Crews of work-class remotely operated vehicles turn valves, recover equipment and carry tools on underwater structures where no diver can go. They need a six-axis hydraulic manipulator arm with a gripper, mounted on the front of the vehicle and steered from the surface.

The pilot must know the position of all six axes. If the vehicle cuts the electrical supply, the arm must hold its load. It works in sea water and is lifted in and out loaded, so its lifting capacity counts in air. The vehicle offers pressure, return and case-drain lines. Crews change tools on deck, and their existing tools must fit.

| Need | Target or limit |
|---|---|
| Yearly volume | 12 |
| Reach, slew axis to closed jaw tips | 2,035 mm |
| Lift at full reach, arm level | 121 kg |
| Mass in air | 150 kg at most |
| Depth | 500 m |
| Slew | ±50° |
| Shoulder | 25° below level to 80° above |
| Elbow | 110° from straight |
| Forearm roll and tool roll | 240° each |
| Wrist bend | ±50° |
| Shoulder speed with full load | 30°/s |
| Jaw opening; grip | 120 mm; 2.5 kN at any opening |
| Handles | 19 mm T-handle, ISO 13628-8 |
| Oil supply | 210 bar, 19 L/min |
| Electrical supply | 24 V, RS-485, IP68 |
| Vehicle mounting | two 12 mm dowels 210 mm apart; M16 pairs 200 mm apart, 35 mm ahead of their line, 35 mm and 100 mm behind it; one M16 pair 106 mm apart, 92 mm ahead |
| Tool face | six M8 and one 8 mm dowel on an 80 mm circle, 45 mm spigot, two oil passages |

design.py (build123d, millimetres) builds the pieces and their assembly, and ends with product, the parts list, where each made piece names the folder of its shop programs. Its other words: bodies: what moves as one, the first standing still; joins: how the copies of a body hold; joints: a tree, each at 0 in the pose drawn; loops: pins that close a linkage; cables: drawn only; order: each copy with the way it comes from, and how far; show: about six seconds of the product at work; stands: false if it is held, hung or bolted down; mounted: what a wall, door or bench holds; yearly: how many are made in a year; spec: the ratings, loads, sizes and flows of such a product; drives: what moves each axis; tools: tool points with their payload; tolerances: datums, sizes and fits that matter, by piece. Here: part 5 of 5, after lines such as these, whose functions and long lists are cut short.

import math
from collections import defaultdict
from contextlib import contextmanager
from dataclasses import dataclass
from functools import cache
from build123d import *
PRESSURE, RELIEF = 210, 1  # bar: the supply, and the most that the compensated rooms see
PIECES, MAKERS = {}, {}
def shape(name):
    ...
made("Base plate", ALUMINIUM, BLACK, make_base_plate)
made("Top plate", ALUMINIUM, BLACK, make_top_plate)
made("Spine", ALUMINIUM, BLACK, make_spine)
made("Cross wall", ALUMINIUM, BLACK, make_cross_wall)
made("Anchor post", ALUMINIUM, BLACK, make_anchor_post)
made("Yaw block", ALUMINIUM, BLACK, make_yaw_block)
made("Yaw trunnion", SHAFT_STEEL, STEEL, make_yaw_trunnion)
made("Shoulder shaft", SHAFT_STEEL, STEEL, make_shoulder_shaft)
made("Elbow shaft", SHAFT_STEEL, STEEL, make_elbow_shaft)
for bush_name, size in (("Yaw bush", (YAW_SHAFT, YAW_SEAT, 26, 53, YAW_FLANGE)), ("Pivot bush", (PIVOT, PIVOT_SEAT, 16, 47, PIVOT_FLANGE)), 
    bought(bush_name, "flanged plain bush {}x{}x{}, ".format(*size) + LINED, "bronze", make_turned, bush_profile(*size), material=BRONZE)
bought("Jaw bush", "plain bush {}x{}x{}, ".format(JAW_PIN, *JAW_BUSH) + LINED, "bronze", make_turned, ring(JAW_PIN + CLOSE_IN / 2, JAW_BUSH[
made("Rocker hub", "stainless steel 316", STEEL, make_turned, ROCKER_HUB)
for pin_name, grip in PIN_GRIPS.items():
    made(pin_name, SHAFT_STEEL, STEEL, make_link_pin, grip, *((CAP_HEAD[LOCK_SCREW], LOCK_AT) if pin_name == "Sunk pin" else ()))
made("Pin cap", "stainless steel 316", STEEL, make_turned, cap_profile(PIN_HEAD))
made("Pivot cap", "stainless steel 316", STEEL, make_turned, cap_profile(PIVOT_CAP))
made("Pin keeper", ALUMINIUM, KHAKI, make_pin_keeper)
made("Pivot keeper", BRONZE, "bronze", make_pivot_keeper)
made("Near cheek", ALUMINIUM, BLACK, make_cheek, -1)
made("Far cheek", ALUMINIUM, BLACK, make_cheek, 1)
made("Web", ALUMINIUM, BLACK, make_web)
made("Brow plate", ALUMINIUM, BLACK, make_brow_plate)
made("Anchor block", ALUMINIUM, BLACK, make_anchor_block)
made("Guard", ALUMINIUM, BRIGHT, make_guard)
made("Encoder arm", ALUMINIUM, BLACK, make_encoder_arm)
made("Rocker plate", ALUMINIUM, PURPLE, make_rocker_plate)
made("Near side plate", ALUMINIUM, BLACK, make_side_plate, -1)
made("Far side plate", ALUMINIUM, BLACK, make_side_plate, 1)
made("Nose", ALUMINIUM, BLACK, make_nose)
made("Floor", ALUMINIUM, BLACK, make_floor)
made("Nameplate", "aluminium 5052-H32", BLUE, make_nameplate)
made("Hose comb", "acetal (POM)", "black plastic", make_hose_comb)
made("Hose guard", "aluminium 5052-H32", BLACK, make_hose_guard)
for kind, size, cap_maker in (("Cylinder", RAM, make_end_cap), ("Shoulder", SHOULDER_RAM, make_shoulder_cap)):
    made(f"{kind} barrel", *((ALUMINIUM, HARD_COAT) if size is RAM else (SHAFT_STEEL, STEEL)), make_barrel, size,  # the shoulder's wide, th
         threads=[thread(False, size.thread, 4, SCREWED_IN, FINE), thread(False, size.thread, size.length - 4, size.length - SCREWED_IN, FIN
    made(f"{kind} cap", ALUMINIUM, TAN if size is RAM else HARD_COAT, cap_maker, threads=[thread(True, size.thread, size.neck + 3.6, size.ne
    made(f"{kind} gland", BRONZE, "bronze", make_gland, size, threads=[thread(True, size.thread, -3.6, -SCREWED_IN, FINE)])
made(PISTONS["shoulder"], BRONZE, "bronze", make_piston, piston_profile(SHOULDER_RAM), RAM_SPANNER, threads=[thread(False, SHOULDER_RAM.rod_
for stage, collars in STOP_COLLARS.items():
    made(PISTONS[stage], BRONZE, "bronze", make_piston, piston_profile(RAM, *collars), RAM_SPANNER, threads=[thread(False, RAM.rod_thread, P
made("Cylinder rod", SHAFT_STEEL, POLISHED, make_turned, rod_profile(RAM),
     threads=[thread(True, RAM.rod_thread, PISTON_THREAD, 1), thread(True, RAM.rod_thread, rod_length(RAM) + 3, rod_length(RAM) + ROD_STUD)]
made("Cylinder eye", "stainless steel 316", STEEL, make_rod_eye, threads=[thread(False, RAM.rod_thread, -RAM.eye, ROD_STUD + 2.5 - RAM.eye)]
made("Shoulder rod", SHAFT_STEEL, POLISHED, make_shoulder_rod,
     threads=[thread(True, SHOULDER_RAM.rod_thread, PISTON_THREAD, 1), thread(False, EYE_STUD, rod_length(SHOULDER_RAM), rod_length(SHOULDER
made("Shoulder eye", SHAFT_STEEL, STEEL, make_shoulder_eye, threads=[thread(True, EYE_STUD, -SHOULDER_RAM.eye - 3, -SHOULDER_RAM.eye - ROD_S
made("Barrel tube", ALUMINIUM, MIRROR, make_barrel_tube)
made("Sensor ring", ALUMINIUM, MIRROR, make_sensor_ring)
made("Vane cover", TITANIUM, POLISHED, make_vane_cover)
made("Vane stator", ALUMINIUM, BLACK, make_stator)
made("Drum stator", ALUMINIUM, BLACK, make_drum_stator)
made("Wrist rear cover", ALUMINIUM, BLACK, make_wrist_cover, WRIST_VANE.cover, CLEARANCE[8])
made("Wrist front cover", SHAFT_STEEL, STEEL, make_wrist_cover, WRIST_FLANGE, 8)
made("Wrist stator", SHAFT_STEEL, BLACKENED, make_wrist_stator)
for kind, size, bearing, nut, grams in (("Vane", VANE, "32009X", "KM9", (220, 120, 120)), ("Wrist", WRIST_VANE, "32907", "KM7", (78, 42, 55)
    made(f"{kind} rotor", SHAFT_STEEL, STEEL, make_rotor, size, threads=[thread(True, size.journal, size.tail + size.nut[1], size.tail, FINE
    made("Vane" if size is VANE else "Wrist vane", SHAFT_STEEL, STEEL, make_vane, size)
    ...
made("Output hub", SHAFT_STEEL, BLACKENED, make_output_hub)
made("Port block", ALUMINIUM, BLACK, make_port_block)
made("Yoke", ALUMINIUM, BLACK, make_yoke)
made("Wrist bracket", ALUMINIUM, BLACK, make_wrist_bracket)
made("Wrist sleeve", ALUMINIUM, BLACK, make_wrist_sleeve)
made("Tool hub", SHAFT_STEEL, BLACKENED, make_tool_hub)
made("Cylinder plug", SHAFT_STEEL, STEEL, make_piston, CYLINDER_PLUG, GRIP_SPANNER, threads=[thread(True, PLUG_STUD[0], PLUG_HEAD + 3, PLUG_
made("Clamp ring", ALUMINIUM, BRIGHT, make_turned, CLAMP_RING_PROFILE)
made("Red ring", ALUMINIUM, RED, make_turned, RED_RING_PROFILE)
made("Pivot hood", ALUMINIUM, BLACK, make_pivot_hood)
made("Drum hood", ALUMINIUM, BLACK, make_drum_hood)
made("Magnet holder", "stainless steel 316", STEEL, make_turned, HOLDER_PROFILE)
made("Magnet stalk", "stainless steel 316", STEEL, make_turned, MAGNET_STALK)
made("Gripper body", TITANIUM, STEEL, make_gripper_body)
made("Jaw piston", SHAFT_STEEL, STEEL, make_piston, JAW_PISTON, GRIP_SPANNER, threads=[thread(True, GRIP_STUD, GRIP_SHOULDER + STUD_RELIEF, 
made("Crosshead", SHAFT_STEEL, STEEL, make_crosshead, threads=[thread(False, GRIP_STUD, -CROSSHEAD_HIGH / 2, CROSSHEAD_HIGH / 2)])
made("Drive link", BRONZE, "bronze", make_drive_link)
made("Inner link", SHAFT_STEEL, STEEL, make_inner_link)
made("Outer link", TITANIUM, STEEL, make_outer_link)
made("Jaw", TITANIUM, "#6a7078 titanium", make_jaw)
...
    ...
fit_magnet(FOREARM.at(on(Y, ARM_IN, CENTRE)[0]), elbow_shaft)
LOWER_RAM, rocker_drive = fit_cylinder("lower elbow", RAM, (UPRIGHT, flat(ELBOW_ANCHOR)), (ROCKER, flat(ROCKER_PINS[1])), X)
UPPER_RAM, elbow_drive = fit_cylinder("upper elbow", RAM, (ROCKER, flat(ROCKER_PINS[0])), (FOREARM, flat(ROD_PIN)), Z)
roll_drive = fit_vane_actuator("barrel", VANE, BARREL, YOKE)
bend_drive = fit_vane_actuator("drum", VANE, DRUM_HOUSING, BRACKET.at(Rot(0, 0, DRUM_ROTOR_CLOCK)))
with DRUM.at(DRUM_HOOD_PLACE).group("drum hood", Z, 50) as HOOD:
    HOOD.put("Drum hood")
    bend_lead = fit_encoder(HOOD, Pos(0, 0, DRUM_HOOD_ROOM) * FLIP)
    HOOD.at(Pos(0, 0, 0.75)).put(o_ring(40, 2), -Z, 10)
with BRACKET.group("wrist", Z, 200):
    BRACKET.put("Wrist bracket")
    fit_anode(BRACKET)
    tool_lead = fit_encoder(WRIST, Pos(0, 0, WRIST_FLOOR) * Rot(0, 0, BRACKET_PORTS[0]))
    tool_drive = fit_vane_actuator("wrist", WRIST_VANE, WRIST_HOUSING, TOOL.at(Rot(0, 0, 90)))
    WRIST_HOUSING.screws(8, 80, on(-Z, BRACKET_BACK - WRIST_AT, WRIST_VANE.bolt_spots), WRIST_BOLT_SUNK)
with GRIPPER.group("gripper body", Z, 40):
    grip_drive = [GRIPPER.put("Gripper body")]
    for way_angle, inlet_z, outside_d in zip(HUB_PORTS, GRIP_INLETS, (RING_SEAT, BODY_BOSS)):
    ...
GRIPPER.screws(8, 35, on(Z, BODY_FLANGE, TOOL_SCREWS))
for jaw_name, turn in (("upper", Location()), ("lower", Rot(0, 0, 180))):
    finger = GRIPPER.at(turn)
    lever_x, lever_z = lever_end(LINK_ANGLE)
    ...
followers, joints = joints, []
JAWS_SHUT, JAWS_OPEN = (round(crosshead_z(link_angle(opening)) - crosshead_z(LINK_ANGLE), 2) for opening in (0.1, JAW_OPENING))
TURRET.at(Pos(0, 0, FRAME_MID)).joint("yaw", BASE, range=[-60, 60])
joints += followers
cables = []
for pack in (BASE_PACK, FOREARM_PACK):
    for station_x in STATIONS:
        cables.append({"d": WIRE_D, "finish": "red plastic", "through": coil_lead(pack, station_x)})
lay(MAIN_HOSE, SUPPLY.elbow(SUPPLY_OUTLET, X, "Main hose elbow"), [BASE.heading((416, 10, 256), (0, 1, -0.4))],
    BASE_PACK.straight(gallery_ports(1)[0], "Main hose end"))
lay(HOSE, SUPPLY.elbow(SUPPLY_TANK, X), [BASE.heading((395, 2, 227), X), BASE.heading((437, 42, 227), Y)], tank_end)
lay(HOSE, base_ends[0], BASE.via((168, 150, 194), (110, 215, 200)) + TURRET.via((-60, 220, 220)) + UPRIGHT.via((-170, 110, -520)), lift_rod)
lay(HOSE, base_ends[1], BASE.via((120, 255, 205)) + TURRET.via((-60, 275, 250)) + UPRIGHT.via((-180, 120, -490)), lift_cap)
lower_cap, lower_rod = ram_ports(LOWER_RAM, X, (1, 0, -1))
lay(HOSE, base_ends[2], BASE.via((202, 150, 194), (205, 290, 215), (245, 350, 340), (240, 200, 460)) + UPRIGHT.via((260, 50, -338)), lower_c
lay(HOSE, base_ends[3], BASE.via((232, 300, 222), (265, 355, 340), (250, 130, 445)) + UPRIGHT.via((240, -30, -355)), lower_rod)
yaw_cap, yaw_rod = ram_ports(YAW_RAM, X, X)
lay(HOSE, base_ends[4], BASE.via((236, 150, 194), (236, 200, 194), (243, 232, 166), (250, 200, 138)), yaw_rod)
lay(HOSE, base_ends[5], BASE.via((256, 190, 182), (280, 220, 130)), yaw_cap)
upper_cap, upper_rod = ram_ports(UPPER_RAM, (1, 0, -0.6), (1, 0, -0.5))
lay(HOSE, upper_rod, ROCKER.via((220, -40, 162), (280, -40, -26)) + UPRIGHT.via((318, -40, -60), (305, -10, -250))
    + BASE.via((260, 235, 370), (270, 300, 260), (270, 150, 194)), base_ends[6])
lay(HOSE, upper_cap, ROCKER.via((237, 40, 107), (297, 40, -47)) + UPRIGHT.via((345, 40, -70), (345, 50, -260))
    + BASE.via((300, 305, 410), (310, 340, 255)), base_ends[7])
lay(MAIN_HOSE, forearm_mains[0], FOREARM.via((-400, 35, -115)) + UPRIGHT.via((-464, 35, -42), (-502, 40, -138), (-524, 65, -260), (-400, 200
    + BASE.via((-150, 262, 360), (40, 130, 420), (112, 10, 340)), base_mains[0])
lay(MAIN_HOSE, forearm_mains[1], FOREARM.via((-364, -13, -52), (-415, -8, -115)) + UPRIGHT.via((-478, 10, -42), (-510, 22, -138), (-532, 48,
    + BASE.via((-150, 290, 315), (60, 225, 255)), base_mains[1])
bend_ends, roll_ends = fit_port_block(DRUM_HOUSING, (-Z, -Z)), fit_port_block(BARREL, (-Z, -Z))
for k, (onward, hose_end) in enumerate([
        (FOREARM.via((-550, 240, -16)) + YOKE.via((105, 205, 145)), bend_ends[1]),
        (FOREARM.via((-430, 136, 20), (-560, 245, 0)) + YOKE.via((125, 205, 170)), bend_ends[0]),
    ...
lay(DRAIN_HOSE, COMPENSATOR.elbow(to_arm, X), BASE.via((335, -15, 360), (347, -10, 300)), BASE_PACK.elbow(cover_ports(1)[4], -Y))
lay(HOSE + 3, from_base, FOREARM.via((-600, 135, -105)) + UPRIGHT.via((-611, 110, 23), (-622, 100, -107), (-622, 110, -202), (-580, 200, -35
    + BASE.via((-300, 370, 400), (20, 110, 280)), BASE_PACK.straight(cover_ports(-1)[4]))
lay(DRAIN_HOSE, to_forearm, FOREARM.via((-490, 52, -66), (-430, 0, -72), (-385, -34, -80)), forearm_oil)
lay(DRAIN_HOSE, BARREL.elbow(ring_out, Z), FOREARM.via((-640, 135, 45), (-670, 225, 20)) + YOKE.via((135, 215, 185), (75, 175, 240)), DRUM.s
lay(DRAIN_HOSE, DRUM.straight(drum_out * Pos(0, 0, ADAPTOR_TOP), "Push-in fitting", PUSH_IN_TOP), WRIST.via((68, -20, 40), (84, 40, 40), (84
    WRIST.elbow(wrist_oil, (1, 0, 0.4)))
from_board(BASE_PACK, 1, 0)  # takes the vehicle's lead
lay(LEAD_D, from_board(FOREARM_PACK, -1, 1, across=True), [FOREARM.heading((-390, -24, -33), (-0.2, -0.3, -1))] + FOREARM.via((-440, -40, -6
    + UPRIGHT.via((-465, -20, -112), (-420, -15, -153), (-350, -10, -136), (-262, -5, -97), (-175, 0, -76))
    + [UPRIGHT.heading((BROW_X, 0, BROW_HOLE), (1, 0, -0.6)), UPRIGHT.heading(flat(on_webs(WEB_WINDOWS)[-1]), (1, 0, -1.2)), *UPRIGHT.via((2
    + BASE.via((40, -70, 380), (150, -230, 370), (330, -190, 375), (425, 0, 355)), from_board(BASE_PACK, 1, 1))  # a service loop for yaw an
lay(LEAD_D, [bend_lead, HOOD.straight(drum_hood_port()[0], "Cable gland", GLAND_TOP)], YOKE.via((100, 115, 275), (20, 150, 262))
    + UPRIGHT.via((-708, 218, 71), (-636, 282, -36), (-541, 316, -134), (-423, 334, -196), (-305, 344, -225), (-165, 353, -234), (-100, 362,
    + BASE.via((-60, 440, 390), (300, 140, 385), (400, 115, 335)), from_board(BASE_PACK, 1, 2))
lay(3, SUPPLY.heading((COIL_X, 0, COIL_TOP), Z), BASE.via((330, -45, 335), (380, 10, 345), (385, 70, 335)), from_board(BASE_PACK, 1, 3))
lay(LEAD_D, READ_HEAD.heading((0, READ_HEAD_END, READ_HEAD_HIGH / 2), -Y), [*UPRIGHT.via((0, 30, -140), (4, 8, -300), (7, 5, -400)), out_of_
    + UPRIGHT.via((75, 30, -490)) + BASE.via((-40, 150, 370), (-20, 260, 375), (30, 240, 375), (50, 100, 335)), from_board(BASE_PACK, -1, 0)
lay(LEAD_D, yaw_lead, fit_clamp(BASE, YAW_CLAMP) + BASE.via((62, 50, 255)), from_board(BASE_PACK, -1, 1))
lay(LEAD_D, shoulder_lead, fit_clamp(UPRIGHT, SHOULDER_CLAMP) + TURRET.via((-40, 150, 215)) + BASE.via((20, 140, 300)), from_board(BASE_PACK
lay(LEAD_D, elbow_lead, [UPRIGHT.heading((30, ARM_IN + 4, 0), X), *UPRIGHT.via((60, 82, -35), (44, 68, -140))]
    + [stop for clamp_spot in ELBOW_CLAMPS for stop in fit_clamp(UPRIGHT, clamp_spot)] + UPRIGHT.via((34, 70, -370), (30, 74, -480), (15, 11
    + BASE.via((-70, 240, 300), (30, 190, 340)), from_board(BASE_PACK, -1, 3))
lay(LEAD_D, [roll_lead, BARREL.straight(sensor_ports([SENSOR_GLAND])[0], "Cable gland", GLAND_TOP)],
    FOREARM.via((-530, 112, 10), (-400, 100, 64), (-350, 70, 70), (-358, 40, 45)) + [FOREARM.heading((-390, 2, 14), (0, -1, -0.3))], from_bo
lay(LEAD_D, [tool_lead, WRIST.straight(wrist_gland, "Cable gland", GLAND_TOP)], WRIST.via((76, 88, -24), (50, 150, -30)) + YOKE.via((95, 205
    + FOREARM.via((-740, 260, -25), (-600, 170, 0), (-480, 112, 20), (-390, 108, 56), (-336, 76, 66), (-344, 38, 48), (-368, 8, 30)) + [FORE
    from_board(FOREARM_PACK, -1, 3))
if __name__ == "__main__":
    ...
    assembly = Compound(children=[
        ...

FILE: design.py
        *[place * shape("Outer pin") for place in places["Outer pin"]],  # Outer pin
        *[place * shape("Set screw M6x6") for place in places["Set screw M6x6"]],  # Set screw M6x6
        *[place * shape("Drive link") for place in places["Drive link"]],  # Drive link
        *[place * shape("Inner link") for place in places["Inner link"]],  # Inner link
        *[place * shape("Jaw pin") for place in places["Jaw pin"]],  # Jaw pin
        *[place * shape("Clip") for place in places["Clip"]],  # Clip
        *[place * shape("Lever pin") for place in places["Lever pin"]],  # Lever pin
        *[place * shape("Main hose end") for place in places["Main hose end"]],  # Main hose end
        places["Return tee"][0] * shape("Return tee"),  # Return tee-1
        *[place * shape("Port block") for place in places["Port block"]],  # Port block
        *[place * shape("O-ring 6x1.5") for place in places["O-ring 6x1.5"]],  # O-ring 6x1.5
        *[place * shape("Hose end") for place in places["Hose end"]],  # Hose end
        places["Hose comb"][0] * shape("Hose comb"),  # Hose comb-1
        *[place * shape("Spacer") for place in places["Spacer"]],  # Spacer
        places["Hose guard"][0] * shape("Hose guard"),  # Hose guard-1
        *[place * shape("Screw M5x75") for place in places["Screw M5x75"]],  # Screw M5x75
        places["Drain valve"][0] * shape("Drain valve"),  # Drain valve-1
        places["Hose tee"][0] * shape("Hose tee"),  # Hose tee-1
        places["Drain adaptor"][0] * shape("Drain adaptor"),  # Drain adaptor-1
        places["Push-in fitting"][0] * shape("Push-in fitting"),  # Push-in fitting-1
        *[place * shape("Cable gland") for place in places["Cable gland"]],  # Cable gland
        *[place * shape("Cable clamp") for place in places["Cable clamp"]],  # Cable clamp
    ])

product = {
    "name": "Underwater hydraulic manipulator arm",
    "yearly": 12,
    "pieces": {name: PIECES[name] for name in places},
    "bodies": bodies,
    "joins": joins,
    "joints": joints,
    "loops": loops,
    "cables": cables,
    "order": order,
    # These dowels carry shear: their holes are reamed through the first piece into the second, with both screwed up, and the pieces stay a set
    "tolerances": {"together": [
        *[[plate, wall] for plate in ("Base plate", "Top plate") for wall in ("Cross wall", "Spine", "Anchor post")],
        *[[cheek, "Web"] for cheek in ("Near cheek", "Far cheek")],
        *[["Output hub", bracket] for bracket in ("Yoke", "Wrist bracket")],
        *[[cover, "Wrist stator"] for cover in ("Wrist rear cover", "Wrist front cover")],
    ]},
    # peak: at 210 bar without losses, a cylinder at its best lever, in the way that lifts. rated: less 10 to 15% for friction, with the arm stretched out level.
    # A cylinder's torque changes with its lever: yaw keeps its rating from -50 degrees on and falls to 790 at -60, the shoulder to 3270 at -120 and 2400 upright
    # The lock valves hold each axis when its servo valve is shut; there are no brakes
    "drives": [
        {"joint": "yaw", "by": yaw_drive, "rated": 1100, "peak": 2190, "speed": 30},
        {"joint": "shoulder", "by": shoulder_drive, "rated": 5200, "peak": 6140, "speed": 30},
        {"joint": "elbow rocker", "by": rocker_drive, "rated": 2600, "peak": 3580, "speed": 16},
        {"joint": "elbow", "by": elbow_drive, "rated": 1940, "peak": 3580, "speed": 16},
        {"joint": "forearm roll", "by": roll_drive, "rated": 650, "peak": 756, "speed": 90},
        {"joint": "wrist bend", "by": bend_drive, "rated": 650, "peak": 756, "speed": 90},
        {"joint": "tool roll", "by": tool_drive, "rated": 350, "peak": 410, "speed": 90},
        {"joint": "grip", "by": grip_drive, "rated": 25200, "peak": 28000, "speed": 15},
    ],
    "tools": [{"on": "Gripper body-1", "at": GRIPPER.point(0, 0, 165), "payload_kg": 121}],
    "show": [
        {"move": {"yaw": 25, "shoulder": -30, "elbow rocker": -4, "elbow": -4, "forearm roll": 55, "wrist bend": 35, "tool roll": -15, "grip": JAWS_OPEN}, "seconds": 1.8},
        {"move": {"grip": JAWS_SHUT}, "seconds": 1.5},
        {"move": {"yaw": -36, "shoulder": -5, "elbow rocker": 16, "elbow": 16, "forearm roll": -60, "wrist bend": -40, "tool roll": -140}, "seconds": 2.2},
        {"move": {"yaw": 0, "shoulder": 0, "elbow rocker": 0, "elbow": 0, "forearm roll": 0, "wrist bend": 0, "tool roll": 0, "grip": 0}, "seconds": 1.5},
    ],
    "stands": False,
    "mounted": ["Base plate-1"],
    "spec": {
        "grams": 130000,
        "volts": 24,
        "ip": 68,
        "flows": flows,
        "mates": [["Tool hub-1", "PCD 80"]],
        "loads": [
            {"on": "Gripper body-1", "newtons": 1187},
            *[{"in": drive[0], "bar": PRESSURE} for drive in (yaw_drive, shoulder_drive, rocker_drive, elbow_drive, roll_drive, bend_drive, tool_drive, grip_drive)],
            *[{"in": room, "bar": RELIEF} for room in ("Sensor ring-1", "Yoke-1", "Wrist bracket-1", "Pack cover-1", "Pack cover-2")],
        ],
    },
}
